Our regional health service lends training equipment to stroke patients at home, and buys it by open tender. We need a powered rehabilitation glove, with a tabletop unit that drives it, for patients who cannot move one hand.

1. Quantity: 5,000 sets a year, all for the left hand, size large.
2. Hand: 100 mm across the knuckles. Fingers are up to 19 mm thick, with lengths of 44, 31 and 31 mm from the knuckle. The little finger is up to 17 mm thick, with 40 mm and then 38 mm over its last two joints. Thumb: 42 and 27 mm.
3. Movement: it closes and opens the hand, from straight to 70° at the knuckles, 90° at the middle joints and 60° at the end joints; thumb 45° and 60°.
4. Effort: at least 0.1 N m of closing moment at every joint, halfway through its travel.
5. Pace: one stroke in 3 to 8 s. Patients set pace and session length themselves, without a menu.
6. A therapist can leave out any single digit.
7. If power fails, the glove lets go of the hand by itself.
8. Mass: 250 g at most on the hand, 1.6 kg for the set. Unit without plugs: within 270 x 240 x 120 mm.
9. The hand works up to 1 m from the unit. The line between them survives a 30 N pull. The glove stays with its patient and the unit does not, so they part by hand, without tools.
10. A carer can close the glove round the palm and wrist of a clenched hand.
11. Supply: rated 12 V, 17 W, on our 5.5 x 2.1 mm barrel plugs; mains of 110 to 230 V; home use to IEC 60601-1-11.
12. Our mirror-training glove plugs in by a 3.5 mm jack.
13. Price: 150 euros a set at most.

Bidders should have, in house or through regular suppliers, machining, plastics and rubber moulding, sheet metal, casting, printing, textile work, electronics assembly and catalogue components.

**Design reasoning**

**What a slack hand asks of the drive**

1. *The wearer's joints are the hinges.* Rigid links would need pivots that line up with every joint of every patient. Tendons pull only one way, so five digits need ten of them. On the palm side a tendon has a lever of about 10 mm, so 0.1 N m takes 10 N, which also presses the joint together. I choose air bellows along the back of each digit. Pressure lengthens them and curls the digit; suction shortens them and straightens it.

2. *The pump stays on the table.* It weighs 245 g, and the hand may carry 250 g in all. Only cloth, bellows, blocks, tubes, hand valves and a small manifold are worn.

**One air channel for five digits**

3. *Two changeover valves, not ten.* A pair of three-port valves switches the pump between filling and emptying. A pair for each digit would draw 10 x 2.5 W = 25 W while filling, against a rating of 17 W, and would strain the price. Instead each digit has a quarter-turn hand valve on the wrap, which leaves it out. A plain valve, shut on a filled digit, would keep that finger curled even without power. So the plug has a side branch, which joins the digit to a vent in the valve's body when the valve is shut.

4. *Flow.* All joints together turn 1,080°, or 18.8 rad. On a 21 mm lever and 123 mm² that is 49 cm³ of new volume. At 100 kPa, and with hose and folds to fill, it takes about 200 cm³ of free air. An 8 L/min pump gives 133 cm³/s unloaded, or 1.5 s. Flow falls with pressure, so 3 s is reasonable but needs a test.

5. *Limits and release.* The pump can reach 150 kPa, so a relief valve opens at 120. A dump valve that is open without power vents the glove when the rocker is switched off, the stop button is pressed or the supply fails.

**Bellows and the blocks between them**

6. *Size.* Crests of 16 mm and a bore of 9 give a mean diameter of 12.5 mm and an area of 123 mm². At 100 kPa that pushes 12.3 N. At the blocks the axis lies 19 to 21 mm from the joints of the three long fingers, which gives up to 0.26 N m before losses. I estimate that 0.17 to 0.18 remains after wall stiffness and bowing.

7. *One bellows for each joint, except on the little finger.* Index, middle and ring finger have three each, and the thumb two. The little finger has 38 mm for its last two joints. A 16 mm block, an 11 mm block and 4 mm of fingertip would leave 7 mm for a bellows, so one long bellows spans both joints. That makes 13 bellows and 18 blocks.

8. *Two ways of making them.* The six flatter bellows are blown from soft PVC with a mean wall of 0.4 mm. The seven strongly arched ones are shaped to a loosely closed fist, so that their wall resists less there, where least moment is left. No straight parison lies in such a mould, so they are injection moulded in soft polyurethane, 0.65 mm thick. In return they lean toward the fist, against suction.

9. *Blocks.* Each is 16 mm wide and has two ABS halves, split at the bellows' axis. The seat is sewn to the cloth and the cover snaps on. Necks are bonded on spigots, and an 11.4 mm bead behind a 9.9 mm notch takes the pull of suction.

**Getting a clenched hand in**

10. *Cloth.* It is 2 mm faced neoprene, with a 1 mm binding on the tab. Pieces that only roll are die-cut flat; those that curve two ways are stretched over a last. The wrist wrap is one band whose tab hooks on its own inner end, and a strap closes the palm. With both open, the glove lies open from wrist to fingers. The key pauses it at the end of an opening stroke while it is put on.

**A hose that gets pulled**

11. *At the glove,* the hose ends in a manifold with two sewing flanges. Eight stitch holes share a straight pull of 30 N, under 4 N each, so the small tubes are not pulled. A pull away from the cloth loads the rear holes more and must be tested too.

12. *At the unit,* a quarter-turn coupling sits in the front insert, whose two ears bear behind the shell's front wall. Each takes 15 N on at most 7 mm, over a section of 7 x 2.4 mm: 105 / 6.7 = 16 MPa, against about 40 for ABS. The ear's sharp root could double that, so it still needs a radius.

**A unit that a patient can set alone**

13. *Controls.* A panel at 45° carries two 26 mm knobs, stroke time and session time, with the rocker and the start key between them. Strokes are timed and a sensor reads the pressure, so the glove needs no wires or encoders. The controller's program is still to be written.

14. *Case.* Pump and power board lie side by side over 190 mm; walls, clearance and a carrying recess on each side bring the width to 240 mm. The pump is clamped in a rubber sleeve, squeezed by 14%.

15. *Supply and stop.* A double-insulated adapter of 12 V and 2 A keeps mains out of the unit and needs no earth. From 1 m away the free hand may not reach the rocker. So a latching stop button sits in the adapter's lead and lies by that hand, with 1.2 m of lead on each side, drawn shorter. It cuts the 12 V, which stops the pump and opens the dump valve. Once it is let out, the session waits for the start key.

**Making 5,000 sets**

- Shells, insert, knobs, blocks, fittings, valve bodies and manifold: injection moulded ABS. Walls are drafted; side cores form the bores of fittings and valve bodies.
- Valve handles: moulded polypropylene. Valve seals: pressed nitrile rubber.
- Pump saddle and valve bracket: 1.21 mm galvanised steel, laser cut and bent.
- Pump sleeve: cut from extruded EPDM tube. Overlay: laser-cut polycarbonate film. Both circuit boards: FR4, with soldered parts.
- Cloth: seven flat patterns, and six shapes stretched over lasts.
- Index, middle and ring finger share strip, sleeve and three bellows tools.
- Bought: pump, solenoid and relief valves, air fittings, silencers, sensor, potentiometers, switches, sockets, adapter, stop button, tubes, clamps, feet, hook tape and screws. Tubes are silicone in the unit; the hose and the glove's tubes are polyurethane, which grips the barbs.

**Assembly and service**

1. Fit feet, power jack, power board, changeover valves and pump to the tray, then the air tubes and the dump valve.
2. Set the front insert with its air and mirror sockets.
3. Fit board, overlay, rocker and knobs to the upper shell. Plug in the wires, close the case and drive four screws from below.
4. Sew gusset and panels to the wrap, and the strap to the palm panel. Sew each digit's seats on while its cloth lies open, and close its side seam; then sew the digit and its base seat to the glove.
5. Bond each chain of bellows, test it for leaks and lay it in. Push on its branch tube, whose barb lies inside the base block, and only then snap on the covers.
6. Fit hand valves, feed tubes and manifold; clamp the hose at both ends.

For service, four screws open the case; its wires lie in a loop, so the top lifts off before it is unplugged. A blade through a cover's slots frees its hooks.

**Check against the brief**

- Hand (2): met without slack; the finger bores are 19 and 17 mm, the lengths are those given, the knuckles take 82 + 9.5 + 8.5 = 100 mm, and the cloth stretches.
- Range (3): bellows are laid out for 80°, 100° and 70°, and 50° and 70° on the thumb. To be tested, since only about 0.06 N m is left at the end of the long fingers' travel, 0.02 at the thumb's tip and 0.01 at the little finger's. Missed on the little finger: its outer joints reach 130° together, not 150°. Its long bellows needs more folds, which must still close over a straight finger, and a guide on the middle phalanx, to be worked out for 150° and 0.1 N m.
- Effort (4): estimated at 0.17 to 0.19 N m on the three long fingers, the little finger's knuckle and the thumb's base; to be tested. Missed at the thumb's tip (0.09) and the little finger's outer joints (0.05). At the thumb's tip, filling to 115 kPa should just give 0.09 x 1.15 = 0.10 N m; moment, pace and power need testing at that pressure, and the relief valve must still be shut.
- Pace (5): to be tested. Two knobs and no menu: met.
- Leaving out a digit (6): met, with a hand valve for each of the five.
- Release (7): met with each hand valve at either stop. Halfway, its ports barely overlap and may trap air: it needs wider ports or a detent. The dump valve vents every digit whose hand valve is open, and a shut hand valve vents its own digit. The arched bellows still lean lightly toward the fist; if tests show that this holds the hand, their arch must be flatter.
- Mass (8): estimated at 190 g worn and 1.47 kg in all, 80 g of it stop button and lead; to be weighed. Size: met, 242 x 216 x 106 mm within 270 x 240 x 120.
- Line (9): a hose of about 1.2 m and tool-free parting, met; 30 N to be tested.
- Closing round a clenched hand (10): to be tested with carers.
- Supply (11): pump 9.6 W, changeover valves 5, dump valve 1.5 and electronics 0.5 make 16.6 W before regulator loss; to be measured. A linear regulator would add 7 V x 0.1 A = 0.7 W and exceed 17 W, so it must be a switching one. The plug fits, and the adapter takes 100 to 240 V. IEC 60601-1-11: to be tested, also for drips through the gaps round the knobs, which may need seals, with the medical certificate for adapter and stop button still to be had.
- Mirror jack (12): the 3.5 mm socket is there; working with the mirror glove is to be tested.
- Price (13): not costed; parts, tools and labour must be summed against 150 euros before bidding. One air channel, timed strokes, catalogue air parts and shared finger tools serve it.

Weak spots that stay open: the little finger's long bellows has no guide yet, and may slip sideways under suction beyond about 95°. Opening is weaker than closing: 60 kPa gives 7.4 N, of which an arched wall may take 3. If the rest can't open a clenched hand, the pump needs stronger suction. Blown walls have thin spots and need a burst test.

**Little finger and thumb tip still too weak**

The model that follows has neither the little finger's added folds and guide nor a proven filling pressure for the thumb's tip. Both must be settled before moulds are ordered.

design.py (build123d, millimetres) builds the pieces and their assembly, and ends with product, the parts list, where each made piece names the folder of its shop programs. Its other words: bodies: what moves as one, the first standing still; joins: how the copies of a body hold; joints: a tree, each at 0 in the pose drawn; stops: copies that meet at the end of a range; cables: drawn only; order: each copy with the way it comes from, and how far; show: about six seconds of the product at work; stands: false if it is held, hung or bolted down; mounted: what a wall, door or bench holds; slings: cloth or cord fast to two bodies; yearly: how many are made in a year; spec: the ratings, loads, sizes and flows of such a product; drives: what moves each axis; tools: tool points with their payload. Part 1 of 3:

FILE: design.py
"""Pneumatic hand rehabilitation glove (left hand) with its tabletop pump unit."""

from functools import cache
from math import asin, atan2, ceil, cos, hypot, pi, radians, sin, sqrt, tan

from build123d import *


# ---------------------------------------------------------------- pump unit
WIDTH, FRONT, REAR, CORNER = 240, -98, 118, 35
WALL, DRAFT = 2.5, 1
FLOOR, WAIST = 4.5, 35  # underside of the tray; height at which the case is widest
SEAM_FRONT, SEAM_REAR, SEAM_RISE = 27.5, 40, (-55, 35)
LIP_HIGH, LIP_INSET, LIP_PLAY = 2.5, 1.4, 0.2
CROWN_AT, CROWN_R, NOSE_SLOPE = (23, 90), 163, 33  # the shoulders from the side: y and z of their top
SHOULDER_EDGE, TRAY_EDGE = 12, 12
STERN = (76, 62)  # from this y the underside sweeps up, with this radius
PANEL = Plane(origin=(0, -55, 78), x_dir=(1, 0, 0), z_dir=(0, -1, 1))
HOOD_WIDE, HOOD_SPAN, HOOD_CORNER, HOOD_EDGE, HOOD_BLEND = 166, (-50, 40), 13, 3, 4
HOOD_TAIL_Y, HOOD_TAIL_WIDE, HOOD_TAIL_SPAN, HOOD_TAIL_CORNER = 64, 200, (30, 82), 14
OVERLAY, OVERLAY_CORNER, FILM = (152, 64), 8, 0.4
KNOB_X, KNOB_D, KNOB_TOP_D, KNOB_HIGH, KNOB_SUNK, KNOB_RIBS = 47.5, 26, 24.5, 8, 3, 20
KNOB_HOLE, DIAL_HOLE, TICK_RADII = 27.6, 30.5, (17, 19.5)
DIAL_START, DIAL_SWEEP, DIAL_TICKS = 240, 300, (10, 16)  # stroke time on the left, session time on the right
KNOB_SET = (0, 100)  # degrees from the first tick
ROCKER_AT, ROCKER_HOLE, ROCKER_BEZEL, ROCKER_WINDOW = (0, -1.5), (13.8, 9), (15, 10.5), (18.5, 14)
KEY_AT, KEY_WINDOW = (0, -20.5), (24, 16)  # the closed film spans this window and works the key under it at about 5 N
INSERT_WIDE, INSERT_TOP, INSERT_DEEP, INSERT_CORNER, INSERT_EAR, INSERT_DRAFT = 124, 48, 10, 7, 7, 3
EAR_THICK, EAR_HIGH, EAR_ROOT, EAR_BACK, EAR_Z = 2.4, 7, 3.5, FRONT + WALL + 2.65, SEAM_FRONT + LIP_HIGH + 4.5
BACKING_RIB, BACKING_RIBS, BACKING_PITCH, BACKING_LAP, BACKING_PLAY = (1.3, 7), 6, 20, 2.5, 0.15  # behind the insert's top edge and its ears
STIFFENER, STIFFENER_Z = (INSERT_WIDE - 10, 1.4), 33.5
PORT_Z, PORT_FACE, AIR_X, MIRROR_X = 37.5, -92, 0, 18
GRIP_X, GRIP_SPAN, GRIP_TOP, GRIP_FINGERS = 105, (-12, 50), 21, 4
FEET = [(x, y) for x in (-90, 90) for y in (-77, 62)]  # rear feet
FOOT_D, FOOT_SEAT, FOOT_BOSS_D, FOOT_SHOWS = 18, 0.5, 22, 1  # each rubber foot stands this far out of its boss

# Inside the unit
PILOT, CLEAR, BOSS_D = 2.3, 3.4, 6.4  # for 2.9 tapping screws
SMALL_PILOT, SMALL_CLEAR = 1.8, 2.7  # for 2.2 tapping screws
TOWERS, TOWER_TOP = [(-99, -42), (99, -42), (-92, 92), (92, 92)], 60
VENTS_AT, VENTS, VENT_PITCH, VENT = (0, -45), 9, 8, (30, 2.5)
PUMP_AT = (34, 52, 33)  # where the motor meets the pump head; the axis lies along x
MOTOR_D, MOTOR_LONG, HEAD_D, HEAD_LONG, PORT_STEP = 37, 52, 42, 40, 9
SLEEVE_D, SLEEVE_BORE, SLEEVE_LONG, SADDLE_X, SADDLE_WIDE, SADDLE_SCREW = 43, 36.5, 36, 60, 16, 31
SHEET, BEND_R, SADDLE_FOOT, SADDLE_END, SADDLE_R = 1.21, 1.5, 17, 37, SLEEVE_D / 2 - 0.2
SOLENOID_Y, SOLENOID_HALF, SOLENOID_LONG, SOLENOID_SCREWS = 8, 8, 40, (12, 26)
SOLENOID_Z = (PUMP_AT[2] - PORT_STEP, PUMP_AT[2] + PORT_STEP)  # suction side, pressure side
BRACKET_X, BRACKET_FOOT, BRACKET_DEEP, BRACKET_TOP, BRACKET_HOLE_Y = (5, 33), 15, 14, 50, 25
NIPPLE_D, NIPPLE_BORE, NIPPLE_LONG = 4.5, 2.8, 8  # takes 4 x 7 silicone tube
MAIN_TUBE, BRANCH_TUBE, GAUGE_TUBE = (4, 7), (3.5, 5.5), (2.5, 5)
CROSS_AT, CROSS_HALF, RELIEF_HALF, SHORT_TUBE = (0, -30, SOLENOID_Z[1]), 4, 6, 18
TEE_X = CROSS_AT[0] - 2 * CROSS_HALF - SHORT_TUBE
RELIEF_X = TEE_X - CROSS_HALF - SHORT_TUBE - RELIEF_HALF
DUMP_AT, DUMP_LONG, DUMP_HALF, DUMP_FOOT = (-64, -66, 17), 26, 7.5, 1.2  # the dump valve: under the root of its inlet barb
DUMP_HOLES = [(-DUMP_LONG / 2, y) for y in (-12, 12)]
COUPLING_DEEP, COUPLING_FLATS, PLUG_LONG, PLUG_LUG = 8, 7, 17, (8.4, 1.6)  # a quarter turn of the plug's grip locks or frees its two lugs
ADAPTER, ADAPTER_AT = (46, 90, 28), (-165, 150, 0)
STOP_D, STOP_HIGH, STOP_AT = (60, 46), (14, 20), (-180, -70, 0)  # case and button; the lead on each side of it is drawn shorter than its 1.2 m
JACK_AT, JACK_HOLE = (62, 30), 8.3  # y and z on the left wall
PCB = 1.6
POWER_BOARD, POWER_AT, POWER_HOLES = (54, 72), (-71, 26, 15), [(x, y) for x in (-22, 22) for y in (-31, 31)]
SENSOR_AT, SENSOR_WIDE, SENSOR_HIGH, SENSOR_PORT = (0, -24), 8.5, 4.5, (3.3, 5.5)  # MPXH6400A in its ported case
SENSOR_PLACE = Pos(*POWER_AT) * Pos(*SENSOR_AT, PCB)
CONTROL_BOARD, CONTROL_AT, CONTROL_DEEP, CONTROL_PILOT = (132, 48), (0, -6), 14, 7
CONTROL_HOLES, CONTROL_NOTCH = [(side * x, y) for x, y in ((61, 13), (61, -24), (16, -24)) for side in (-1, 1)], (24, -10)
POWER_SOCKETS = {"jack": (-20, 19), "rocker": (-20, 6), "link": (-20, -12), "pump": (20, 19), "pressure": (20, 2), "suction": (20, -13),
                 "dump": (20, -22.5)}
CONTROL_SOCKETS, SOCKET_PITCH, SOCKET_HIGH = {"link": (-28, 11), "mirror": (30, 11)}, 2.5, 7  # keyed plugs; the control board's are on its back
WIRES_APART = {"rocker": 2 * SOCKET_PITCH, "dump": 2}  # the rocker's plug has an empty middle way, and the dump valve's a finer pitch
POT_BODY, POT_HIGH, POT_LONG, POT_LUGS, POT_LUG_D = (9.7, 12, 6.8), 10, 20, 8.8, 2.2  # the PTV09A type
KEY_HIGH, ROCKER_TIP = 13.5, 12
SHAFT_D, SHAFT_FLAT, CRUSH = 6, 4.5, 0.1  # flatted potentiometer shaft; how far each rib of a knob stands into it

# ---------------------------------------------------------------- glove
# The wrist: x runs to the knuckles, y to the little finger, z out of the back of the hand.
HAND = Pos(195, -394, 214) * Rot(Z=42) * Rot(Y=-20) * Rot(X=-80)
CLOTH, HOOK_TAPE = 2, 2  # fabric-faced neoprene, whose black parts have a loop face; hook tape as it closes on that
THREAD, STITCH_PITCH, STITCH_WIDE, PIPING = 0.5, 1.5, 2.2, 3
SHOULDER_R = 6  # the gusset's roll over the thumb's shoulders
SWING, PALM_END = 22, 70  # the fingers lean toward the little finger; the palm ends this far along them
ARM_ROWS = [(-85, -55, 9, -5.5, 24), (-50, -46, 13, -3, 22), (-20, -35, 22, -1.5, 20.5), (2, -27, 31, -1.5, 20)]  # x, both edges, middle and half of the depth
# The sides of the hand, inside the wrap: a point, the way the side looks, and the radius of its corner with the next side
HAND_SIDES = {"back": ((0, 0, 21.2), (0, -0.09, 1), 14), "heel back": ((19, 36, 14.3), (-0.02, 0.4, 0.92), 8), "heel": ((0, 37, 0), (-0.33, 1, 0), 14),
              "palm": ((0, 0, -25), (0.08, 0.085, -1), 20), "web": ((0, -27.5, -3), (-0.16, -1, -0.36), 6)}
# The wrap's front edge: across the knuckles, round the heel of the hand, and in the palm
WRAP_EDGES = [((64, 0, -20), (0.93, 0.37, -0.1)), ((23, 38, -22), (0.6, 0.75, -0.6)), ((69, 0, -24), (1, 0, -0.3))]
THENAR_EDGE = ((118, -31, -24), 54)  # middle and radius of the arc that leaves the ball of the thumb open
THENAR_AT, THENAR_SIZE = (75, -39, -11), (16, 31, 11.2)  # the ball of the thumb, and its half axes
TONGUE = [(0, 12), (-4, 31), (-80, 24), (-80, -45), (-45, -42), (0, -20)]  # the wrap runs on over the forearm, under the manifold
WRAP_START, TAB_CORNERS, TAB_ROUND = 14, [(-3, 30), (11, -33), (52, -33), (57, 30)], 19.5  # y at which the inner end lies on the palm; the outer end is the tab
TAB_SIDES, TAB_HOOK, TAB_HOOK_AT = ("heel back", "heel", "palm"), (26, 25), (31, -3)
BINDING_WIDE, BINDING_THICK, BINDING_END = 4, 1, 12
BACK_END, BACK_STEP, BACK_SIDE = 81, (-15, 0), -76  # the back panel ends at the knuckles, falls back from this y to the little finger's, and stops beside the index
# Palm panel and strap each lie round an edge of the hand. Where on the palm they begin, their swing, and their length, width and depth from there
PANEL_AT, PANEL_SWING, PANEL_SIZE = (42, -13), 30, (36, 70, 27)
STRAP_AT, STRAP_SWING, STRAP_SIZE = (62.5, 2.5), 30, (18.5, 70, 23)
# Inside the cloth: x, where the side lies, how far the palm stands out, and the radius between the two
PANEL_ROWS = [(-4, 62.5, -2, 12), (6, 60.5, -2, 12), (16, 58.5, -2, 12), (24, 56.5, -2, 13), (31, 53.5, -2, 14), (37, 49.5, -2.2, 15), (43, 43.5, -2.6, 16)]
STRAP_ROWS = [(-3, 53.5, -4.6, 9), (0, 56.5, -1, 12), (3, 58.4, 1.6, 14), (6, 59, 2.5, 15), (9, 58.7, 2, 15), (12, 58, 0.7, 14), (15, 57.5, 0.2, 14),
              (18.5, 56.3, -0.6, 13), (22, 54.5, -2, 11)]
STRAP_TAB, STRAP_TAB_END, STRAP_TAB_R, STRAP_HOOK = (4, 16), 46, 12, (20, 10)  # the tab runs toward the wrist: heights of its edges, and x of its end
STRAP_TAB_SIDE, STRAP_LAP = 55, 8  # its other end is sewn under the strap

FINGER_R, LITTLE_R = 11.5, 10.5  # over the fabric: bores of 19 and 17
PROXIMAL, MIDDLE, DISTAL = 44, 31, 27
FLEX, REACH = (40, 92, 62), (80, 100, 70)  # knuckle, middle joint, end joint: as drawn, and the furthest
LITTLE_PROXIMAL, LITTLE_DISTAL, LITTLE_FLEX, LITTLE_REACH = 40, 34, (31, 125), (80, 130)
LITTLE_TWIST = -40  # its strip and first block lie this far round toward the heel of the hand
TIP_SLOPE, TIP_LONG, NOSE = 8, 4, (6, 12, 11)  # a fingertip's back falls by this angle, and ends this far past its block; over these lengths back, pad and sides round off
MOUTH, MOUTH_SLANT, SLACK, CROOK_R = 15, 10, 1.5, 5  # a sleeve begins on the first phalanx, stands off over the joints, and folds with this radius under them
FULLNESS, SEAM_TURN = (3, 2.2), 15  # of a sleeve's section at its back and its pad (2 is an ellipse); how far its side seam lies toward the back
STRIP_WIDE, STRIP_R, LAP_WIDE = 21, 9, 15
# knuckle, swing, roll, tilt
KNUCKLES = {"index": ((103.5, -31, 7.8), 19, 6.5, -4), "middle": ((96, -8, 8), 21, 5, -0.5), "ring": ((84, 13.5, 10.3), 23.5, 4, -0.5),
            "little": ((54.5, 35, 4.5), 22, -11, 1), "thumb": ((74.5, -53, -11), -44, 74, 0)}
FINGERS = ("index", "middle", "ring")
DIGITS = (*FINGERS, "little", "thumb")
THUMB_JOINT, THUMB_TIP, THUMB_HALF, THUMB_REACH, THUMB_TWIST = 42, 69, 10.5, (50, 70), -10
THUMB_SEAM, THUMB_MOUTH, THUMB_ROOT, THUMB_SCALLOP = 1.3, 23, -2, ((12, -14), 19)  # height of the side seam; where the pocket and the back begin
# Inside the thumb's cloth: x, back, pad, half the width
THUMB_ROWS = [(-8, 13.2, 13, 11), (-2, 14.2, 13.2, 11), (5, 15, 13.4, 11), (13, 15.2, 13.6, 11), (22, 14.8, 13.4, 11), (30, 14, 12.5, 11), (38, 12.6, 11.9, 11),
              (46, 11.2, 11.4, 10.9), (53, 10.4, 10.7, 10.5), (59, 9.5, 9.5, 9.7), (63, 7.7, 8.4, 8.7), (66.5, 5.3, 7.2, 7.4), (69.5, 3, 5.8, 5.7),
              (71.4, 1.5, 4.6, 4), (72.6, 0.2, 3.4, 2.3), (73.1, -0.8, 2.4, 1)]
GUSSET_HIGH, GUSSET_DEEP, GUSSET_END, GUSSET_ROOT, GUSSET_SIDE = 14.2, -22, -58, 21, -30.3

BLOCK_WIDE, BLOCK_HIGH, BLOCK_LONG = 16, 16, {"base": 20, "middle": 16, "tip": 11}
BLOCK_WALL, BLOCK_FLOOR, BLOCK_CORNER, AXIS, SUNK = 1.15, 1.9, 1.5, 8, 0.3
SLOT_Y, SLOT_WIDE, HOOK_Y, HOOK_WIDE, HOOK_THICK, HOOK_TIE, BARB, CATCH, HOOK_PLAY = 4.65, 1.55, 4.9, 3.2, 1.05, 10, 0.5, 0.9, 0.1
HOOK_X, SLOT_LONG = {"base": 0, "middle": 0, "tip": 1.7}, {"base": 10, "middle": 8, "tip": 7.8}  # the hooks stand clear of the bellows' necks and the fittings' flanges
LEDGE_Y, HOOK_WINDOW = HOOK_Y - 0.05, 1.8  # the edge of a seat's floor that a barb catches under, and the window beside it
RAMP_WIDE, RAMP_FOOT, RAMP_REACH, RAMP_ANGLE = 2.4, 1.4, 0.6, 30  # a ramp on each ledge leads the barb in
FIRST_BLOCK, SECOND_BLOCK, TIP_BLOCK = 11, 10, 5.5  # the first two along their phalanges; the last back from the end of the nail
THUMB_BLOCKS = [(-24.5, GUSSET_HIGH + 0.5, 0), (24, 14.6, 5), (65.3, 5.9, 38)]  # x and z of the cloth's inside under each, and its slope
BASE_BLOCK, LITTLE_BASE_BLOCK = ((-35, 12.5), -18), ((22.5, 29.5), 35)  # place and swing on the back of the hand, from the knuckle and from the wrist
VALVES = {"index": ((19, -22, 21.3), -22, 5, 2), "middle": ((15, -6, 22.7), -11, 5, 1), "ring": ((6, 8, 24), 0, 5, 0),
          "little": ((-12, 21, 25), 14, 5, -1), "thumb": ((15.5, -34, 0.5), -20, 117, 18)}  # the tubes bend with a radius of 10 or more
THUMB_FEED_WAY = [(-10, -39, 0), (-18, -33, 22)]
CREST_D, BELLOWS_BORE, BELLOWS_WALL, FOLD_R = 16, 9, 0.4, 0.5  # the wall is even, and turns with this radius at root and crest
# The flat bellows are blown from soft PVC of 85 Shore A, 20 MPa. They balloon at 220 kPa and fold flat at -100. Their folds close at a pitch of 1.8.
# No straight parison lies in the arched ones: they are moulded on cores, from polyurethane of 70 Shore A, 8 to 10 MPa, with this wall
ARCHED_BELLOWS, ARCHED_WALL = ("Finger middle bellows", "Finger tip bellows", "Little tip bellows"), 0.65
RELIEF_KPA, PUMP_KPA, SUCTION_KPA = 120, 150, 60
# N m halfway through each joint's range, at 100 kPa and at the relief pressure. A third is left at the range's end, and a fifth at the tips of thumb and little finger.
TORQUES = {"index": ((0.18, 0.22), (0.17, 0.19), (0.17, 0.19)), "little": ((0.18, 0.22), (0.05, 0.06)), "thumb": ((0.19, 0.24), (0.09, 0.11))}
# folds, how far it runs straight out of each block, and the points toward which its middle bows (from the rear block's mouth)
BELLOWS = {"Finger base bellows": (11, 14, 16), "Finger middle bellows": (13, 15, 17, (13, 0, 9), (40, 0, 8)), "Finger tip bellows": (12, 15, 14, (22, 4, 7), (39, 10, -11)),
           "Little base bellows": (10, 10, 10, (18, 1, 5)), "Little tip bellows": (21, 23, 26, (56, -38, 15), (81, 13, -26)),
           "Thumb base bellows": (10, 9, 9, (16, 0, 3)), "Thumb tip bellows": (10, 12, 11, (17, 0, 7.5))}
NECK_LONG, NECK_GRIP, BEAD_D, BEAD_WIDE = 4.6, 9.9, 11.4, 1.1  # the bead behind the block's wall takes the pull of suction
SPIGOT_D, SPIGOT_TIP, SPIGOT_SHANK, SPIGOT_LONG, SPIGOT_BORE = 8.94, 8.2, 3.9, 4.5, 6.2  # each neck is solvent-bonded on a spigot
SPIGOT_LAND = (9.08, 0.7)  # diameter and length of the land that stretches the neck and seals it while the bond sets
FLANGE, FLANGE_WIDE, FITTING_WAIST, INLET_FACE = 1.2, 8.6, 8.2, -5  # the waist passes between the cover's barbs; from the inlet's flange to its barb
STITCH_D, STITCH_INSET, STITCH_SPAN, THREAD_GROOVE = 1.4, 2.6, 4, 0.7
SEAT_EAR, SEAT_EAR_Y, SEAT_DRAFT = (3.6, 3.8, 1), 6.1, 0.6  # the ears lie under the bellows
LINK_FLANGE = BLOCK_LONG["middle"] / 2 - NECK_LONG - FLANGE / 2  # from the link tube's middle
INLET_FLANGE = BLOCK_LONG["base"] / 2 - NECK_LONG - FLANGE / 2  # from the base block's middle
NOSE_D, NOSE_END = 3, BLOCK_LONG["tip"] - NECK_LONG - FLANGE / 2 - BLOCK_WALL - 0.15  # from the tip plug's flange
NOTCHES = {"base": (BRANCH_TUBE[1], NECK_GRIP), "middle": (NECK_GRIP, NECK_GRIP), "tip": (NECK_GRIP, 0)}  # in a block's rear and front wall
BARB_D, BARB_BORE, BARB_LONG, BARB_RIDGE = 3.9, 1.7, 6, 0.27  # takes 3.5 x 5.5 tube
VALVE_D, VALVE_HIGH, VALVE_PORT, VALVE_SKIRT, STEM = 12, 14, 9, 2.6, (5, 5.2)  # the stem is the plug, with its draft
SEAL_BORE, SEAL_D, SEAL_LONG, SEAL_PORT, SEAL_KEY = 4.85, 7.3, 5.6, 2.2, (1.5, 8.8)  # the plug squeezes the sleeve by 13%
SEAL_SEAT, SEAL_FLOOR, COLLAR, LUG, VALVE_PLAY, VALVE_SCREW = 7.2, 5.3, 12.6, 40, 0.15, 5
HANDLE_D, HANDLE_THICK = 14, 1.4
HANDLE_ROWS = [(0, 0, 6.8, 6.8), (2, 1, 5.5, 4.9), (5, 2.8, 3.6, 3.1), (7.6, 4.4, 1.8, 1.7), (8.5, 5, 0.8, 0.8)]  # the cone: height, lean, half length, half width
HANDLE_CORE = (3.4, -0.5, 18)  # a hole cores the cone out from its front: diameter, x of its end, and height
MANIFOLD, MANIFOLD_WALL, MANIFOLD_STEP = (34, 54, 15), 1.8, 10
WELD_RIDGE = (0.6, 0.35)  # width and height of the lid's energy director
MANIFOLD_EAR, MANIFOLD_STITCHES = (5, 27, 1.4), (5, 9, 18, 22)  # width, length and thickness of the sewing flange on each side, and its holes
MANIFOLD_AT, MANIFOLD_SWING, HOSE_CLAMP = (-76, -10), 5, (7.9, 5)
BACK_FACE = Plane(HAND_SIDES["back"][0], x_dir=(1, 0, 0), z_dir=HAND_SIDES["back"][1]).location
MANIFOLD_PLACE = BACK_FACE * Pos(*MANIFOLD_AT, CLOTH - SUNK + MANIFOLD[2] / 2) * Rot(Z=MANIFOLD_SWING) * Rot(Y=90)
LID_PLACE = MANIFOLD_PLACE * Pos(Z=0.04 - WELD_RIDGE[1])
HOSE_WAY = [(86, -456, 166), (40, -497, 90), (-25, -490, 38), (-85, -420, 16), (-55, -330, 11), (35, -320, 5), (80, -400, 4), (30, -480, 4), (-70, -475, 4),
            (-120, -380, 4), (-65, -265, 7), (-6, -175, 26)]
# radius at each end, length, length of the fingertip, furthest it bends
PHALANGES = {"Finger first phalanx": ((9.45, 9.45), PROXIMAL, 0, 0), "Finger second phalanx": ((9.45, 9.45), MIDDLE, 0, 102),
             "Fingertip": ((9.45, 6.3), DISTAL + TIP_LONG - 1, 8, 72), "Little first phalanx": ((8.45, 8.45), LITTLE_PROXIMAL, 0, 0),
             "Little fingertip": ((8.45, 4.6), LITTLE_DISTAL + TIP_LONG - 1, 7, 132),
             "Thumb first phalanx": ((10.4, 10.3), THUMB_JOINT, 0, 0), "Thumb tip": ((10.3, 8.8), THUMB_TIP - THUMB_JOINT, 13, 72)}
UP = (Align.CENTER, Align.CENTER, Align.MIN)


# ================================================================ pump unit: case
def outline(inset, z):
    """The case seen from above, at height z."""
    with BuildSketch(Plane.XY.offset(z)) as plan:
        with Locations((0, (FRONT + REAR) / 2)):
            RectangleRounded(WIDTH - 2 * inset, REAR - FRONT - 2 * inset, CORNER - inset)
    return plan.sketch


def rim(faces):
    """The edges round a group of faces."""
    return [edge for face in faces for edge in face.edges() if sum(edge in other.edges() for other in faces) == 1]


@cache
def hood(inset):
    """The raised console: from the sloping panel back into the top of the case."""
    with BuildPart() as part:
        with BuildSketch(PANEL.offset(-inset)):
            with Locations((0, sum(HOOD_SPAN) / 2)):
                RectangleRounded(HOOD_WIDE - 2 * inset, HOOD_SPAN[1] - HOOD_SPAN[0] - 2 * inset, HOOD_CORNER - inset)
        with BuildSketch(Plane.XZ.offset(-HOOD_TAIL_Y)):
            with Locations((0, sum(HOOD_TAIL_SPAN) / 2)):
                RectangleRounded(HOOD_TAIL_WIDE - 2 * inset, HOOD_TAIL_SPAN[1] - HOOD_TAIL_SPAN[0] - 2 * inset, HOOD_TAIL_CORNER - inset)
        loft(ruled=True)
        if not inset:
            fillet(part.faces().filter_by(PANEL)[0].edges(), HOOD_EDGE)
    return part.part


@cache
def dome(inset):
    """The upper shell's body, this far inside its skin."""
    with BuildPart() as part:
        extrude(outline(inset - (WAIST - FLOOR) * tan(radians(DRAFT)), FLOOR), amount=100, taper=DRAFT)
        with BuildSketch(Plane.YZ.offset(-WIDTH)):
            with BuildLine():
                crown = CenterArc((CROWN_AT[0], CROWN_AT[1] - CROWN_R), CROWN_R - inset, 45, 45 + NOSE_SLOPE)
                nose = PolarLine(crown @ 1, 50, 180 + NOSE_SLOPE)
                Polyline(nose @ 1, ((nose @ 1).X, 0), ((crown @ 0).X, 0), crown @ 0)
            make_face()
        extrude(amount=2 * WIDTH, dir=(1, 0, 0), mode=Mode.INTERSECT)
        fillet(rim(part.faces().filter_by(lambda face: face.normal_at().Z > 0.3)), SHOULDER_EDGE - inset)
        shoulders = part.part
        add(hood(inset))
        if not inset:
            fillet(new_edges(shoulders, hood(0), combined=part.part), HOOD_BLEND)
    return part.part


def grip(inset):
    """The carrying recess on the right side, with a scallop for each finger. The left one is its mirror image"""
    pitch = (GRIP_SPAN[1] - GRIP_SPAN[0]) / GRIP_FINGERS
    with BuildPart() as part:
        with BuildSketch(Plane.YZ.offset(GRIP_X - 10)):
            with Locations(*[(GRIP_SPAN[0] + (k + 0.5) * pitch, GRIP_TOP - 9) for k in range(GRIP_FINGERS)]):
                Circle(9 + inset)
            with Locations((sum(GRIP_SPAN) / 2, 0)):
                Rectangle(GRIP_SPAN[1] - GRIP_SPAN[0] + 10, 2 * (GRIP_TOP - 8))
        extrude(amount=60)
        with BuildSketch():
            with Locations((GRIP_X + 20, sum(GRIP_SPAN) / 2)):
                RectangleRounded(40 + 2 * inset, GRIP_SPAN[1] - GRIP_SPAN[0] + 3 + 2 * inset, 4 + inset)
        extrude(amount=30, taper=5, mode=Mode.INTERSECT)
    return part.part


@cache
def tub(inset):
    """The base tray's body, this far inside its skin."""
    top = SEAM_REAR + 20
    with BuildPart() as part:
        extrude(outline(inset - (top - WAIST) * tan(radians(DRAFT)), top), amount=-top, taper=DRAFT)
        with BuildSketch(Plane.YZ.offset(-WIDTH)):
            with BuildLine():
                keel = Line((FRONT - 10, FLOOR + inset), (STERN[0], FLOOR + inset))
                stern = CenterArc((STERN[0], FLOOR + STERN[1]), STERN[1] - inset, -90, 60)
                Polyline(stern @ 1, ((stern @ 1).X, top + 1), (FRONT - 10, top + 1), keel @ 0)
            make_face()
        extrude(amount=2 * WIDTH, dir=(1, 0, 0), mode=Mode.INTERSECT)
        fillet(rim(part.faces().filter_by(lambda face: face.normal_at().Z < -0.3)), TRAY_EDGE - inset)
        add([grip(inset), grip(inset).mirror(Plane.YZ)], mode=Mode.SUBTRACT)
    return part.part


@cache
def below_seam(lift=0.0):
    """All that lies under the seam between the shells, which rises toward the rear."""
    front, rear = (SEAM_RISE[0], SEAM_FRONT + lift), (SEAM_RISE[1], SEAM_REAR + lift)
    with BuildPart() as part:
        with BuildSketch(Plane.YZ.offset(-WIDTH)):
            with BuildLine():
                Spline(front, rear, tangents=[(1, 0), (1, 0)])
                Polyline(rear, (WIDTH, rear[1]), (WIDTH, -100), (-WIDTH, -100), (-WIDTH, front[1]), front)
            make_face()
        extrude(amount=2 * WIDTH, dir=(1, 0, 0))
    return part.part


@cache
def lip_room(play):
    """The room under the seam, with the tray's lip on it."""
    with BuildPart() as part:
        extrude(outline(LIP_INSET - play, 0), amount=SEAM_REAR + 10)
        add(below_seam(LIP_HIGH + play), mode=Mode.INTERSECT)
        add(below_seam())
    return part.part


def insert_window(play):
    """The notch in the front of the upper shell that the black insert fills."""
    with BuildPart() as part:
        with BuildSketch(Plane.XZ.offset(-FRONT - 20)) as window:
            Trapezoid(INSERT_WIDE + 5.3 + 2 * play, INSERT_TOP + 0.9 + play, 87, align=(Align.CENTER, Align.MIN))
            fillet(window.vertices().group_by(Axis.Y)[-1], INSERT_CORNER + 0.6 + play)
        extrude(amount=45, taper=INSERT_DRAFT)
    return part.part


def panel_holes(grow=0.0):
    """The openings for knobs, rocker and key."""
    with BuildSketch() as holes:
        with Locations((-KNOB_X, 0), (KNOB_X, 0)):
            Circle(KNOB_HOLE / 2 + grow)
        with Locations(ROCKER_AT):
            Rectangle(ROCKER_HOLE[0] + 2 * grow, ROCKER_HOLE[1] + 2 * grow)
        with Locations(KEY_AT):
            RectangleRounded(KEY_WINDOW[0] + 2 * grow, KEY_WINDOW[1] + 2 * grow, 4 + grow)  # under the overlay
    return holes.sketch


def pilot():
    """The mouth of a cored hole for a tapping screw."""
    with BuildSketch() as hole:
        Circle(PILOT / 2 + 0.05)
    return hole.sketch


def roof_over(x, y):
    """Height of the upper shell's inner face."""
    return max(point.Z for point, _ in dome(WALL).find_intersection_points(Axis((x, y, 0), (0, 0, 1))))


def moulded_shell():
    with BuildPart() as part:
        add(dome(0))
        add(dome(WALL), mode=Mode.SUBTRACT)
        add(lip_room(LIP_PLAY), mode=Mode.SUBTRACT)
        add(insert_window(0.15), mode=Mode.SUBTRACT)
        with BuildSketch(PANEL.offset(-FILM)):
            RectangleRounded(OVERLAY[0] + 0.6, OVERLAY[1] + 0.6, OVERLAY_CORNER + 0.3)
        extrude(amount=2, taper=-50, mode=Mode.SUBTRACT)
        # Bosses for the case screws, and ribs that back the insert at its ears and along its top edge
        with BuildPart(mode=Mode.PRIVATE) as hanging:
            with BuildSketch(Plane.XY.offset(TOWER_TOP)):
                with Locations(*TOWERS):
                    Circle(BOSS_D / 2)
            with BuildSketch(Plane.XY.offset(SEAM_FRONT + LIP_HIGH + 1)):
                with Locations(*[(side * (INSERT_WIDE / 2 + 4), EAR_BACK + 2 * BACKING_PLAY) for side in (-1, 1)]):
                    Rectangle(*BACKING_RIB, align=(Align.CENTER, Align.MIN))
            with BuildSketch(Plane.XY.offset(INSERT_TOP - BACKING_LAP)):
                with Locations((0, FRONT + INSERT_DEEP + BACKING_PLAY + BACKING_RIB[1] / 2)):
                    with GridLocations(BACKING_PITCH, 0, BACKING_RIBS, 1):
                        Rectangle(*BACKING_RIB)
            extrude(amount=40, taper=-0.6)
            add(dome(WALL / 2), mode=Mode.INTERSECT)
        add(hanging.part)
        for x, y in TOWERS:
            extrude(Pos(x, y, TOWER_TOP) * pilot(), amount=roof_over(x, y) - TOWER_TOP - 1, taper=0.55, mode=Mode.SUBTRACT)
        # Bosses for the control board. Each has a web on its uphill side, so that the core draws straight down
        for x, y in CONTROL_HOLES:
            for deep, web, wide in ((CONTROL_DEEP, 0.2, 4.4), (1.5, CONTROL_DEEP - 1, 4.7)):
                with BuildSketch(PANEL.offset(-deep)):
                    with Locations((x, y + web / 2)):
                        SlotCenterToCenter(web, wide, rotation=90)
            loft(ruled=True)
        extrude(PANEL * panel_holes(), amount=WALL + 0.5, both=True, mode=Mode.SUBTRACT)
    return part.part


def make_upper_shell():
    with BuildPart() as part:
        add(moulded_shell())
        with Locations(*[PANEL.location * Pos(x, y, -CONTROL_DEEP) for x, y in CONTROL_HOLES]):
            Cylinder(SMALL_PILOT / 2, CONTROL_PILOT, align=UP, mode=Mode.SUBTRACT)
    return part.part


def jack_plane():
    """The left wall where the power jack sits."""
    x = -WIDTH / 2 + (WAIST - JACK_AT[1]) * tan(radians(DRAFT))
    return Plane(origin=(x, *JACK_AT), x_dir=(0, 1, 0), z_dir=(-1, 0, -tan(radians(DRAFT))))


def tower_bores(grow=0.0):
    """The wells through which the driver reaches the case screws."""
    with BuildPart() as part:
        with BuildSketch(Plane.XY.offset(TOWER_TOP - WALL + grow * WALL / 2)):
            with Locations(*TOWERS):
                Circle(3.6 + grow)
        extrude(amount=-TOWER_TOP, taper=-DRAFT)
    return part.part


def make_base_tray():
    px, py, pz = PUMP_AT
    posts = [(POWER_AT[0] + x, POWER_AT[1] + y, POWER_AT[2]) for x, y in POWER_HOLES]
    posts += [(x, BRACKET_HOLE_Y, BRACKET_FOOT) for x in SOLENOID_SCREWS]
    posts += [(SADDLE_X, py + side * SADDLE_SCREW, SADDLE_FOOT) for side in (-1, 1)]
    posts += [(DUMP_AT[0] + x, DUMP_AT[1] + y, DUMP_AT[2]) for x, y in DUMP_HOLES]
    with BuildPart() as part:
        with BuildSketch(Plane.XY.offset(FOOT_SHOWS)):
            with Locations(*FEET):
                Circle(FOOT_BOSS_D / 2)
        extrude(amount=FLOOR + 1, taper=-8)
        fillet(part.edges().group_by(Axis.Z)[0], 0.8)
        add(tub(0))
        add(tub(WALL), mode=Mode.SUBTRACT)
        add(lip_room(0), mode=Mode.INTERSECT)
        # Screw towers, posts and the pump's cradle
        with BuildPart(mode=Mode.PRIVATE) as standing:
            add(tower_bores(2))
            for x, y, z in posts:
                with BuildSketch(Plane.XY.offset(z)):
                    with Locations((x, y)):
                        Circle(BOSS_D / 2 - 0.2)
                extrude(amount=-z, taper=-0.6)
            with BuildSketch(Plane.XY.offset(pz - 10)):
                with Locations((SADDLE_X - 12, py), (SADDLE_X + 12, py)):
                    Rectangle(1.4, SLEEVE_D + 4)
            extrude(amount=10 - pz, taper=-0.6)
            with Locations(Pos(SADDLE_X, py, pz) * Rot(Y=90)):
                Cylinder(SADDLE_R, SLEEVE_LONG, mode=Mode.SUBTRACT)
            add(tub(WALL / 2), mode=Mode.INTERSECT)
        add(standing.part)
        add(tower_bores(), mode=Mode.SUBTRACT)
        with Locations(*[(x, y, TOWER_TOP) for x, y in TOWERS]):
            Cylinder(CLEAR / 2, 3 * WALL, mode=Mode.SUBTRACT)
        for x, y, z in posts:
            extrude(Pos(x, y, z) * pilot(), amount=FLOOR + 1.8 - z, taper=0.55, mode=Mode.SUBTRACT)
        # Slots through which the pump breathes
        with BuildSketch(Plane.XY.offset(FLOOR + WALL)):
            with Locations(VENTS_AT):
                with GridLocations(VENT_PITCH, 0, VENTS, 1):
                    SlotOverall(*VENT, rotation=90)
        extrude(amount=-WALL, mode=Mode.SUBTRACT)
        # Seats of the feet
        with BuildSketch(Plane.XY.offset(FLOOR + FOOT_SEAT)):
            with Locations(*FEET):
                Circle(FOOT_D / 2 + 0.3)
        extrude(amount=-FLOOR, taper=-DRAFT, mode=Mode.SUBTRACT)
        with Locations(Pos(-WIDTH / 2, *JACK_AT) * Rot(Y=90)):
            Cylinder(JACK_HOLE / 2, 3 * WALL, mode=Mode.SUBTRACT)
    return part.part


def port_wells(grow=0.0):
    """The wells in which the air coupling and the mirror socket sit."""
    with BuildPart() as part:
        with BuildSketch(Plane.XZ.offset(-PORT_FACE - grow * WALL / 1.4)):
            for x, d in ((AIR_X, 12), (MIRROR_X, 9)):
                with Locations((x, PORT_Z)):
                    Circle(d / 2 + grow)
        extrude(amount=10, taper=-DRAFT)
    return part.part


def make_front_insert():
    with BuildPart() as part:
        add(dome(0))
        add(insert_window(0), mode=Mode.INTERSECT)
        add(dome(WALL), mode=Mode.SUBTRACT)
        split(bisect_by=Plane.XZ.offset(-FRONT - INSERT_DEEP))
        add(port_wells(1.4) & dome(WALL / 2))
        # A rib from ear to ear bears the hose's pull
        with BuildSketch(Plane.XZ.offset(-PORT_FACE - WALL)):
            with Locations((0, STIFFENER_Z)):
                Rectangle(*STIFFENER)
        extrude(amount=PORT_FACE + WALL / 2 - FRONT, taper=-0.6)
        add(port_wells(), mode=Mode.SUBTRACT)
        # Ears that slide into the upper shell
        for side in (-1, 1):
            with Locations((side * (INSERT_WIDE + INSERT_EAR - EAR_ROOT) / 2, EAR_BACK - EAR_THICK, EAR_Z)):
                Box(INSERT_EAR + EAR_ROOT, EAR_THICK, EAR_HIGH, align=(Align.CENTER, Align.MIN, Align.CENTER))
                root = Box(INSERT_EAR + EAR_ROOT, 1.5, EAR_HIGH, mode=Mode.PRIVATE)
            add(root & insert_window(0))
        add(lip_room(LIP_PLAY), mode=Mode.SUBTRACT)
        with BuildSketch(Plane.XZ.offset(-PORT_FACE)):
            with Locations((AIR_X, PORT_Z)):
                Circle(8.2 / 2)
                Rectangle(COUPLING_FLATS + 0.2, 10, mode=Mode.INTERSECT)  # these flats hold the coupling against its nut and its plug
            with Locations((MIRROR_X, PORT_Z)):
                Circle(6.2 / 2)
        extrude(amount=1.5 * WALL, both=True, mode=Mode.SUBTRACT)
    return part.part


def dial_ticks():
    """Both ends of each tick round the two knobs."""
    return [[Vector(x, 0) + Vector(r, 0).rotate(Axis.Z, DIAL_START - DIAL_SWEEP * k / (count - 1)) for r in TICK_RADII]
            for x, count in zip((-KNOB_X, KNOB_X), DIAL_TICKS) for k in range(count)]


def make_overlay():
    with BuildPart() as part:
        with BuildSketch():
            RectangleRounded(*OVERLAY, OVERLAY_CORNER)
            with Locations((-KNOB_X, 0), (KNOB_X, 0)):
                Circle(DIAL_HOLE / 2, mode=Mode.SUBTRACT)
            with Locations(ROCKER_AT):
                Rectangle(*ROCKER_WINDOW, mode=Mode.SUBTRACT)
        extrude(amount=FILM)
        with BuildSketch(Plane.XY.offset(FILM)):
            for inner, outer in dial_ticks():
                SlotCenterPoint((inner + outer) / 2, outer, 0.4)
        extrude(amount=-0.3, mode=Mode.SUBTRACT)
    return part.part


def flatted(d, flat):
    """Section of a shaft with one flat, which looks to -x."""
    with BuildSketch() as section:
        Circle(d / 2)
        with Locations((d / 2 - flat, 0)):
            Rectangle(d, d, align=(Align.MAX, Align.CENTER), mode=Mode.SUBTRACT)
    return section.sketch


def make_knob():
    """z = 0 is the panel's face; the pointer looks along +x."""
    top, r, wall = KNOB_HIGH, KNOB_TOP_D / 2, 1.8
    with BuildPart() as part:
        with BuildSketch(Plane.XZ) as section:
            Polygon((0, top - 0.4), (r - 2, top - 0.4), (r - 1.6, top), (r - 0.7, top), (r, top - 0.7), (KNOB_D / 2, -KNOB_SUNK),
                    (KNOB_D / 2 - wall, -KNOB_SUNK), (r - wall, top - 2.4), (4.5, top - 2.4), (4.3, -KNOB_SUNK), (0, -KNOB_SUNK), align=None)
            fillet(section.vertices().filter_by_position(Axis.Y, 0, top - 2), wall / 2)
        revolve()
        with PolarLocations(KNOB_D / 2 + 0.5, KNOB_RIBS, 180 / KNOB_RIBS):
            with Locations(Pos(0, 0, -KNOB_SUNK) * Rot(Y=-3.5)):
                Cylinder(1, 30, mode=Mode.SUBTRACT)
        with BuildSketch(Plane.XY.offset(top - 0.8)):
            SlotCenterPoint((7, 0), (9.2, 0), 1.2)
        extrude(amount=1, mode=Mode.SUBTRACT)
        # The bore bottoms on the shaft's end, and four ribs without draft crush on the shaft
        deep, rib = POT_LONG - CONTROL_DEEP + KNOB_SUNK, 0.5
        extrude(Pos(Z=-KNOB_SUNK) * flatted(SHAFT_D + 0.3, SHAFT_FLAT + 0.3), amount=deep, taper=0.55, mode=Mode.SUBTRACT)
        for side in (-1, 1):
            with Locations(Pos(Z=-KNOB_SUNK)):
                with Locations((SHAFT_D / 2 - SHAFT_FLAT - rib + CRUSH, side * 1.6), Rot(Z=side * 45) * Pos(X=SHAFT_D / 2 + rib - CRUSH)):
                    add(turned([(0, 0), (rib / 3, 0), (rib, 1.2), (rib, deep), (0, deep)]))
    return part.part


# ================================================================ glove: where things lie
def frame(place, swing, roll, tilt):
    return Pos(*place) * Rot(Z=swing) * Rot(X=roll) * Rot(Y=tilt)


def phalanges(digit):
    """Each phalanx at its own joint: x along it, z out of its back, y the axis it flexes about."""
    lengths, angles = {"little": ((LITTLE_PROXIMAL,), LITTLE_FLEX), "thumb": ((THUMB_JOINT,), (0, 0))}.get(digit, ((PROXIMAL, MIDDLE), FLEX))
    chain = [frame(*KNUCKLES[digit]) * Rot(Y=angles[0])]
    for length, angle in zip(lengths, angles[1:]):
        chain.append(chain[-1] * Pos(X=length) * Rot(Y=angle))
    return chain


def radius(digit):
    """Half the bore of a finger's sleeve."""
    return (LITTLE_R if digit == "little" else FINGER_R) - CLOTH


def nail(digit):
    """The end of a fingertip's sloping back, on the last phalanx."""
    return Rot(Y=TIP_SLOPE) * Pos(LITTLE_DISTAL if digit == "little" else DISTAL, 0, radius(digit))


def first_block(digit):
    """On the knuckle strip, from the first phalanx."""
    return Rot(X=LITTLE_TWIST * (digit == "little")) * Pos(FIRST_BLOCK, 0, radius(digit) + 2 * CLOTH - SUNK)


def base_block(digit):
    """On the wrap, from the knuckle."""
    (x, y), swing = LITTLE_BASE_BLOCK if digit == "little" else BASE_BLOCK
    if digit == "little":
        return frame(*KNUCKLES[digit]).inverse() * on_side("heel back", CLOTH - SUNK, (x, y, 0), (0, 0, 1)) * Rot(Z=swing)
    return Pos(x, y, radius(digit) + 2 * CLOTH - SUNK) * Rot(Z=swing)


@cache
def blocks(digit):
    """Kind and place of each anchor block, from the back of the hand to the tip."""
    chain, outside = phalanges(digit), CLOTH - SUNK
    if digit == "thumb":
        places = [chain[0] * Rot(X=THUMB_TWIST) * Pos(x, 0, z) * Rot(Y=slope) * Pos(Z=outside) for x, z, slope in THUMB_BLOCKS]
    else:
        places = [frame(*KNUCKLES[digit]) * base_block(digit), chain[0] * first_block(digit),
                  *(place * Pos(SECOND_BLOCK, 0, radius(digit) + SLACK + outside) for place in chain[1:-1]), chain[-1] * nail(digit) * Pos(-TIP_BLOCK, 0, outside)]
    return list(zip(["base", *["middle"] * (len(chain) - 1), "tip"], places))


def mouth(block, end):
    """The middle of a block's rear (-1) or front (1) face."""
    kind, place = block
    return place * Pos(end * BLOCK_LONG[kind] / 2, 0, AXIS)


def point(place, x=0.0, y=0.0, z=0.0):
    return (place * Pos(x, y, z)).position


def heading(place, x=1, y=0, z=0):
    return point(place, x, y, z) - place.position


@cache
def bellows_lie(digit, joint):
    """Place and centre line of the bellows over a joint. It leaves its rear block toward x, and arches toward y."""
    start, end = mouth(blocks(digit)[joint], 1), mouth(blocks(digit)[joint + 1], -1)
    _, lead, trail, *pulls = BELLOWS[bellows_name(digit, joint)]
    poles = [start.position, point(start, lead), *(point(start, *pull) for pull in pulls), point(end, -trail), end.position]
    chord = poles[-1] - poles[0]
    across = chord.cross(Edge.make_bezier(*poles) @ 0.5 - poles[0]).normalized()
    plane = Plane(poles[0], x_dir=heading(start) - across * across.dot(heading(start)), z_dir=across)
    return plane.location, Edge.make_bezier(*map(plane.to_local_coords, poles))


def bellows_name(digit, joint):
    if digit in FINGERS:
        return f"Finger {('base', 'middle', 'tip')[joint]} bellows"
    return f"{digit.capitalize()} {('base', 'tip')[joint]} bellows"


# ================================================================ glove: bellows and blocks
def bellows_line(name):
    return next(bellows_lie(d, j)[1] for d in DIGITS for j in range(len(phalanges(d))) if bellows_name(d, j) == name)


def bellows_wall(name):
    return ARCHED_WALL if name in ARCHED_BELLOWS else BELLOWS_WALL


def fold_rings(pitch, thick, skin):
    """The rings of one fold, this far outside the middle of its wall: how far along the fold, how far from there along the axis, and the radius."""
    low, high = (BELLOWS_BORE + 2 * BELLOWS_WALL - thick) / 2 + FOLD_R, (CREST_D - thick) / 2 - FOLD_R  # centres of the root's and the crest's arc
    flank = atan2(high - low, pitch / 2) + asin(2 * FOLD_R / hypot(high - low, pitch / 2))
    turns = [flank * k / 2 for k in range(-2, 3)]
    root = [(0, (FOLD_R - skin) * sin(a), low - (FOLD_R - skin) * cos(a)) for a in turns]
    return root + [(0.5, (FOLD_R + skin) * sin(a), high + (FOLD_R + skin) * cos(a)) for a in turns]


def bellows_body(name, wall=0.0, past=(0, 0)):
    """The outside of a bellows or the room in it, lofted through the rings of its folds and necks. The necks may run on past their ends."""
    path, folds, root, bead = bellows_line(name), BELLOWS[name][0], BELLOWS_BORE / 2 + BELLOWS_WALL - wall, BLOCK_WALL + 0.1

    def across(t):
        return Plane(path @ t, x_dir=Vector(0, 0, 1).cross(path % t), z_dir=path % t)

    fold = fold_rings(path.length / folds, bellows_wall(name), bellows_wall(name) / 2 - wall)
    rings = [(across((k + f) / folds).offset(shift), r) for k in range(folds + 1) for f, shift, r in fold if (0, 0) < (k + f, shift) < (folds, 0)]
    neck = [(0, root), (bead + 0.7 * wall, root), (bead + 0.3 + 0.7 * wall, BEAD_D / 2 - wall), (bead + 0.3 + BEAD_WIDE - wall / 2, BEAD_D / 2 - wall),
            (bead + 0.9 + BEAD_WIDE - wall / 2, BELLOWS_BORE / 2 + bellows_wall(name) - wall)]
    if wall and name in ARCHED_BELLOWS:  # a moulded bead is solid, and the bore under it is straight as far as the spigot's tip
        neck = [(0, root), (SPIGOT_LONG - SPIGOT_SHANK, BELLOWS_BORE / 2)]
    first, last = ([(across(t).offset(way * s), r) for s, r in [*neck, (NECK_LONG + past[t], neck[-1][1])]] for t, way in ((0, -1), (1, 1)))
    return Solid.make_loft([Wire.make_circle(r, plane) for plane, r in [*first[::-1], *rings, *last]], ruled=True)


@cache
def make_bellows(name):
    with BuildPart() as part:
        add(bellows_body(name))
        add(bellows_body(name, bellows_wall(name), (1, 1)), mode=Mode.SUBTRACT)
    return part.part


def block_half(kind, way, inset=0.0, skin=0.0):
    """Half of a block from its joint at the bellows' axis, or the room in that: way 1 is the cover, -1 the seat, which is widest at its sole."""
    with BuildPart() as part:
        with BuildSketch(Plane.XY.offset(AXIS)):
            RectangleRounded(BLOCK_LONG[kind] - 2 * inset, BLOCK_WIDE - 2 * inset, max(BLOCK_CORNER - inset, 0.5))
        extrude(amount=way * (AXIS - skin), taper=DRAFT if inset or way > 0 else -SEAT_DRAFT)
    return part.part


def neck_notches(kind):
    """The round notches that clamp the bellows' necks, and the small one that holds a base block's tube."""
    with BuildPart() as part:
        for end, d in zip((-1, 1), NOTCHES[kind]):
            if d:
                with Locations(Pos(end * BLOCK_LONG[kind] / 2, 0, AXIS) * Rot(Y=90)):
                    Cylinder(d / 2, 3 * BLOCK_WALL)
    return part.part

@cache
def make_block_seat(kind):
    """Sewn to the flat cloth by two ears under each bellows, and like a button where none leaves it. The cover's hooks catch under its floor."""
    half, (reach, wide, thick) = BLOCK_LONG[kind] / 2, SEAT_EAR
    with BuildPart() as part:
        add(block_half(kind, -1))
        for end, notch in zip((-1, 1), NOTCHES[kind]):
            if notch == NECK_GRIP:
                with BuildSketch():
                    for y in (-SEAT_EAR_Y, SEAT_EAR_Y):
                        eye = (end * (half + reach - wide / 2), y)
                        SlotCenterPoint((end * half, y), eye, wide)
                        with Locations(eye):
                            Circle(STITCH_D / 2, mode=Mode.SUBTRACT)
                extrude(amount=thick)
        add([block_half(kind, -1, BLOCK_WALL, BLOCK_FLOOR), neck_notches(kind)], mode=Mode.SUBTRACT)
        for end, notch in zip((-1, 1), NOTCHES[kind]):
            if notch != NECK_GRIP:  # the thread lies in a groove between its two holes
                with BuildSketch(Plane.XY.offset(BLOCK_FLOOR)):
                    with Locations((end * (half - STITCH_INSET), 0)):
                        SlotCenterToCenter(STITCH_SPAN, STITCH_D + 0.4, rotation=90)
                extrude(amount=-THREAD_GROOVE, mode=Mode.SUBTRACT)
                with Locations(*[(end * (half - STITCH_INSET), side * STITCH_SPAN / 2) for side in (-1, 1)]):
                    Cylinder(STITCH_D / 2, BLOCK_FLOOR, align=UP, mode=Mode.SUBTRACT)
        with Locations((HOOK_X[kind], 0)):
            with GridLocations(0, 2 * LEDGE_Y + HOOK_WINDOW, 1, 2):
                Box(HOOK_WIDE + 0.6, HOOK_WINDOW, BLOCK_FLOOR, align=UP, mode=Mode.SUBTRACT)
            with GridLocations(0, 2 * SLOT_Y, 1, 2):
                Box(HOOK_WIDE + 0.6, SLOT_WIDE, CATCH + HOOK_PLAY, align=UP, mode=Mode.SUBTRACT)
        # Two ramps spread the hooks as the cover is pressed on
        with BuildSketch(Plane.YZ.offset(HOOK_X[kind])):
            back, top = LEDGE_Y - RAMP_FOOT, BLOCK_FLOOR + RAMP_REACH / tan(radians(RAMP_ANGLE))
            Polygon((back, BLOCK_FLOOR), (LEDGE_Y, BLOCK_FLOOR), (LEDGE_Y - RAMP_REACH, top), (back, top), align=None)
            mirror(about=Plane.YZ)
        extrude(amount=RAMP_WIDE / 2, both=True)
    return part.part


def cover_slots(kind, deep):
    """The two slots through which the mould forms the barbs, and a blade pries the hooks open."""
    with BuildPart() as part:
        with BuildSketch(Plane.XY.offset(BLOCK_HIGH)):
            with GridLocations(0, 2 * SLOT_Y, 1, 2):
                Rectangle(SLOT_LONG[kind], SLOT_WIDE)
        extrude(amount=-deep)
    return part.part


@cache
def make_block_cover(kind):
    root, roof, wall = SLOT_Y + SLOT_WIDE / 2, BLOCK_HIGH - BLOCK_WALL, (BLOCK_WIDE - BLOCK_WALL) / 2
    with BuildPart() as part:
        add(block_half(kind, 1))
        fillet(part.faces().sort_by(Axis.Z)[-1].edges(), 0.9)
        add(block_half(kind, 1, BLOCK_WALL, BLOCK_WALL), mode=Mode.SUBTRACT)
        add(neck_notches(kind), mode=Mode.SUBTRACT)
        # Two snap hooks, tied to the side walls at their roots
        with BuildPart(mode=Mode.PRIVATE) as hooks:
            with BuildSketch(Plane.YZ):
                Polygon((HOOK_Y, 0.2), (HOOK_Y + HOOK_THICK, 0.2), (root + HOOK_THICK, HOOK_TIE), (wall, HOOK_TIE), (wall, roof), (root, roof), (HOOK_Y, CATCH),
                        (HOOK_Y - BARB, CATCH), (HOOK_Y - BARB, CATCH - 0.3), align=None)
                mirror(about=Plane.YZ)
            extrude(amount=HOOK_WIDE, both=True)
            with BuildSketch():
                Rectangle(HOOK_WIDE - 0.3, BLOCK_WIDE)
            extrude(amount=roof, taper=-0.6, mode=Mode.INTERSECT)
        with Locations((HOOK_X[kind], 0)):
            add(hooks.part)
        add(cover_slots(kind, BLOCK_WALL), mode=Mode.SUBTRACT)
    return part.part


def flange(z):
    """Behind a bellows' neck. It stands between the block's floor and roof."""
    with BuildPart() as part:
        with BuildSketch(Plane.ZX) as section:
            with Locations((z, 0)):
                Rectangle(FLANGE, FLANGE_WIDE)
        extrude(amount=AXIS - BLOCK_WALL - 0.1, taper=SEAT_DRAFT)
        extrude(section.sketch, BLOCK_FLOOR + 0.1 - AXIS, taper=SEAT_DRAFT)
    return part.part


def spigot(z, way):
    """Outline (r, z) of the spigot that a neck is bonded on, from its flange at z to its tip."""
    root, (land_d, land) = z + way * (FLANGE / 2 - 0.1), SPIGOT_LAND
    steps = [(FITTING_WAIST, 0), (SPIGOT_D, 0), (SPIGOT_D, SPIGOT_SHANK - 2 * land), (land_d, SPIGOT_SHANK - land), (land_d, SPIGOT_SHANK), (SPIGOT_TIP, SPIGOT_LONG)]
    return [(d / 2, root + way * along) for d, along in steps]


def fitting(outline, bore, *flanges):
    """z runs along the bellows, y away from the cloth."""
    with BuildPart() as part:
        add(turned([(0, outline[0][1]), *outline, (0, outline[-1][1])]))
        add([flange(z) for z in flanges])
        add(turned([(0, bore[0][1]), *bore, (0, bore[-1][1])]), mode=Mode.SUBTRACT)
    return part.part


@cache
def make_link_tube():
    """Joins two bellows inside a middle block"""
    z, r = LINK_FLANGE, SPIGOT_BORE / 2
    front, rear = spigot(z, 1), spigot(-z, -1)
    return fitting(rear[::-1] + front, [(r + 0.1, rear[-1][1]), (r, 0), (r + 0.1, front[-1][1])], -z, z)


@cache
def make_tip_plug():
    """Shuts the last bellows. Its nose takes the air's thrust to the block's front wall"""
    r, rear = SPIGOT_BORE / 2, spigot(0, -1)
    return fitting([*rear[::-1], (FITTING_WAIST / 2, FLANGE), (NOSE_D / 2, FLANGE), (NOSE_D / 2, NOSE_END)], [(r + 0.1, rear[-1][1]), (r, -0.3)], 0)


@cache
def make_inlet_nipple():
    """Leads the branch tube into the first bellows. Its barb lies inside the block, whose notch holds the tube"""
    r, front = SPIGOT_BORE / 2, spigot(0, 1)
    rear = [*barb_outline(INLET_FACE, -1)[-2:0:-1], (BRANCH_TUBE[1] / 2, INLET_FACE), (BRANCH_TUBE[1] / 2, -FLANGE), (FITTING_WAIST / 2, -FLANGE)]
    return fitting(rear + front, [(BARB_BORE / 2 - 0.05, INLET_FACE - BARB_LONG), (BARB_BORE / 2 + 0.18, -FLANGE), (r, 1), (r + 0.1, front[-1][1])], 0)


# ================================================================ glove: fabric
def cut(faces, *cutters):
    """What the cutters leave of these faces."""
    return [rest for face in faces for rest in Compound([face]).cut(*cutters).faces()]


def facing(at, way):
    """All that lies beyond a point, in this direction."""
    return Plane(at, z_dir=way).location * Pos(-250, -250) * Solid.make_box(500, 500, 250)


def reach_of(r, turn):
    """From where a fold of this radius begins to the corner that it rounds."""
    return r * tan(radians(turn / 2))


def span(size, *corner):
    """A box from one of its corners."""
    return Pos(*corner) * Solid.make_box(*size)


def ring(back, pad, half, turn):
    """A point on a sleeve's section, this many degrees from its side toward its back."""
    c, s = cos(radians(turn)), sin(radians(turn))
    n = FULLNESS[s < 0]
    return (back + pad) / 2 + (Vector(0, half * c, 0) + (back - pad) * s / 2) / (abs(c) ** n + abs(s) ** n) ** (1 / n)


def grown(rows, by):
    """The sections of a last, this much further out. Each is a point on its back, a point on its pad, and half its width."""
    out = []
    for before, (back, pad, half), after in zip([rows[0], *rows], rows, [*rows[1:], rows[-1]]):
        up, down = ((after[k] - before[k]).normalized().cross(Vector(0, way, 0)) for k, way in ((0, 1), (1, -1)))
        run = (after[0] + after[1] - before[0] - before[1]).length / 2
        out.append((back + up * by, pad + down * by, half + by * run / hypot(run, after[2] - before[2])))
    return out


def last(rows, by=0):
    """The smooth body that a digit's cloth lies on, or with by = CLOTH its outside."""
    def half(row, start, end):
        return Edge.make_spline([ring(*row, start + (end - start) * k / 10) for k in range(11)], parameters=list(range(11)),
                                tangents=[ring(*row, turn + 1) - ring(*row, turn - 1) for turn in (start, end)])

    return Solid.make_loft([Wire([half(row, SEAM_TURN, 180 - SEAM_TURN), half(row, 180 - SEAM_TURN, 360 + SEAM_TURN)]) for row in grown(rows, by)])


def stretched(outside, inside, trimmed):
    """The cloth between two bodies, as far as it lies in a box."""
    with BuildPart() as part:
        add(outside)
        add(trimmed, mode=Mode.INTERSECT)
        add(inside, mode=Mode.SUBTRACT)
    return part.part


@cache
def finger_rows(digit):
    """The sections of a finger's sleeve from behind its mouth, which is at the origin, to its tip; and the phalanx that each lies on."""
    r, rows, on, at, crook = radius(digit), [], [], MOUTH_PLACE.inverse(), 0
    for n, (long, flex) in enumerate([(LITTLE_PROXIMAL, LITTLE_FLEX[1])] if digit == "little" else zip((PROXIMAL, MIDDLE), FLEX[1:])):
        start, fold = (0, crook) if n else (MOUTH - 8, MOUTH - 8)
        crook, count, turns = reach_of(r + CROOK_R, flex), ceil((long - start) / 5), ceil(flex / 20)
        for f in (k / count for k in range(count)):
            slack = SLACK if n else SLACK * max(2 * f - 1, 0)
            rows.append((point(at, start + f * (long - start), 0, r + slack), point(at, fold + f * (long - crook - fold), 0, -r), r))
        for turn in (Rot(Y=flex * k / turns) for k in range(turns)):
            rows.append((point(at * Pos(X=long) * turn, z=r + SLACK), point(at * Pos(long - crook, 0, -r - CROOK_R) * turn, z=CROOK_R), r))
        on += [n] * (count + turns // 2) + [n + 1] * (turns - turns // 2)
        at = at * Pos(X=long) * Rot(Y=flex)
    end = (LITTLE_DISTAL if digit == "little" else DISTAL) + TIP_LONG
    for x in (end * cos(radians(turn)) for turn in (90, 81, 72, 63, 54, 45, 37, 30, 23, 16, 10, 4)):
        under = crook + (end - crook) * x / end
        back, pad, half = (sqrt(1 - (max(s - end + nose, 0) / nose) ** 2) for s, nose in zip((x, under, (x + under) / 2), NOSE))
        crown = r / cos(radians(TIP_SLOPE)) - x * tan(radians(TIP_SLOPE)) + SLACK * max(1 - 2 * x / end, 0) ** 2
        rows.append((point(at, x, 0, crown * back), point(at, under, 0, -r * pad), r * half))
    return rows, on + [n + 1] * (len(rows) - len(on))


@cache
def make_sleeve(digit):
    rows = finger_rows(digit)[0]
    return stretched(last(rows, CLOTH), last(rows), span((100, 100, 200), 0, -50, -100))


def thumb_rows():
    return [(Vector(x, 0, back), Vector(x, 0, -pad), half) for x, back, pad, half in THUMB_ROWS]


def thumb_scallop():
    """What is cut from both sides of the thumb's back, behind the pocket. The edge is skived on the inside."""
    ((x, z), r), side = THUMB_SCALLOP, THUMB_ROWS[0][3] + CLOTH
    half = [(r + 3, side - 3), (r - 6, side + 6), (0, side + 6)]
    return Pos(x, 0, z) * Rot(X=90) * Rot(Z=-90) * turned([*((radius, -y) for radius, y in half[::-1]), *half])


def make_thumb_back():
    with BuildPart() as part:
        add(stretched(last(thumb_rows(), CLOTH), last(thumb_rows()), span((100, 50, 30), THUMB_ROOT, -25, THUMB_SEAM)))
        add(thumb_scallop(), mode=Mode.SUBTRACT)
    return part.part


def make_thumb_pocket():
    return stretched(last(thumb_rows(), CLOTH), last(thumb_rows()), span((100, 50, 30), THUMB_MOUTH, -25, THUMB_SEAM - 30))
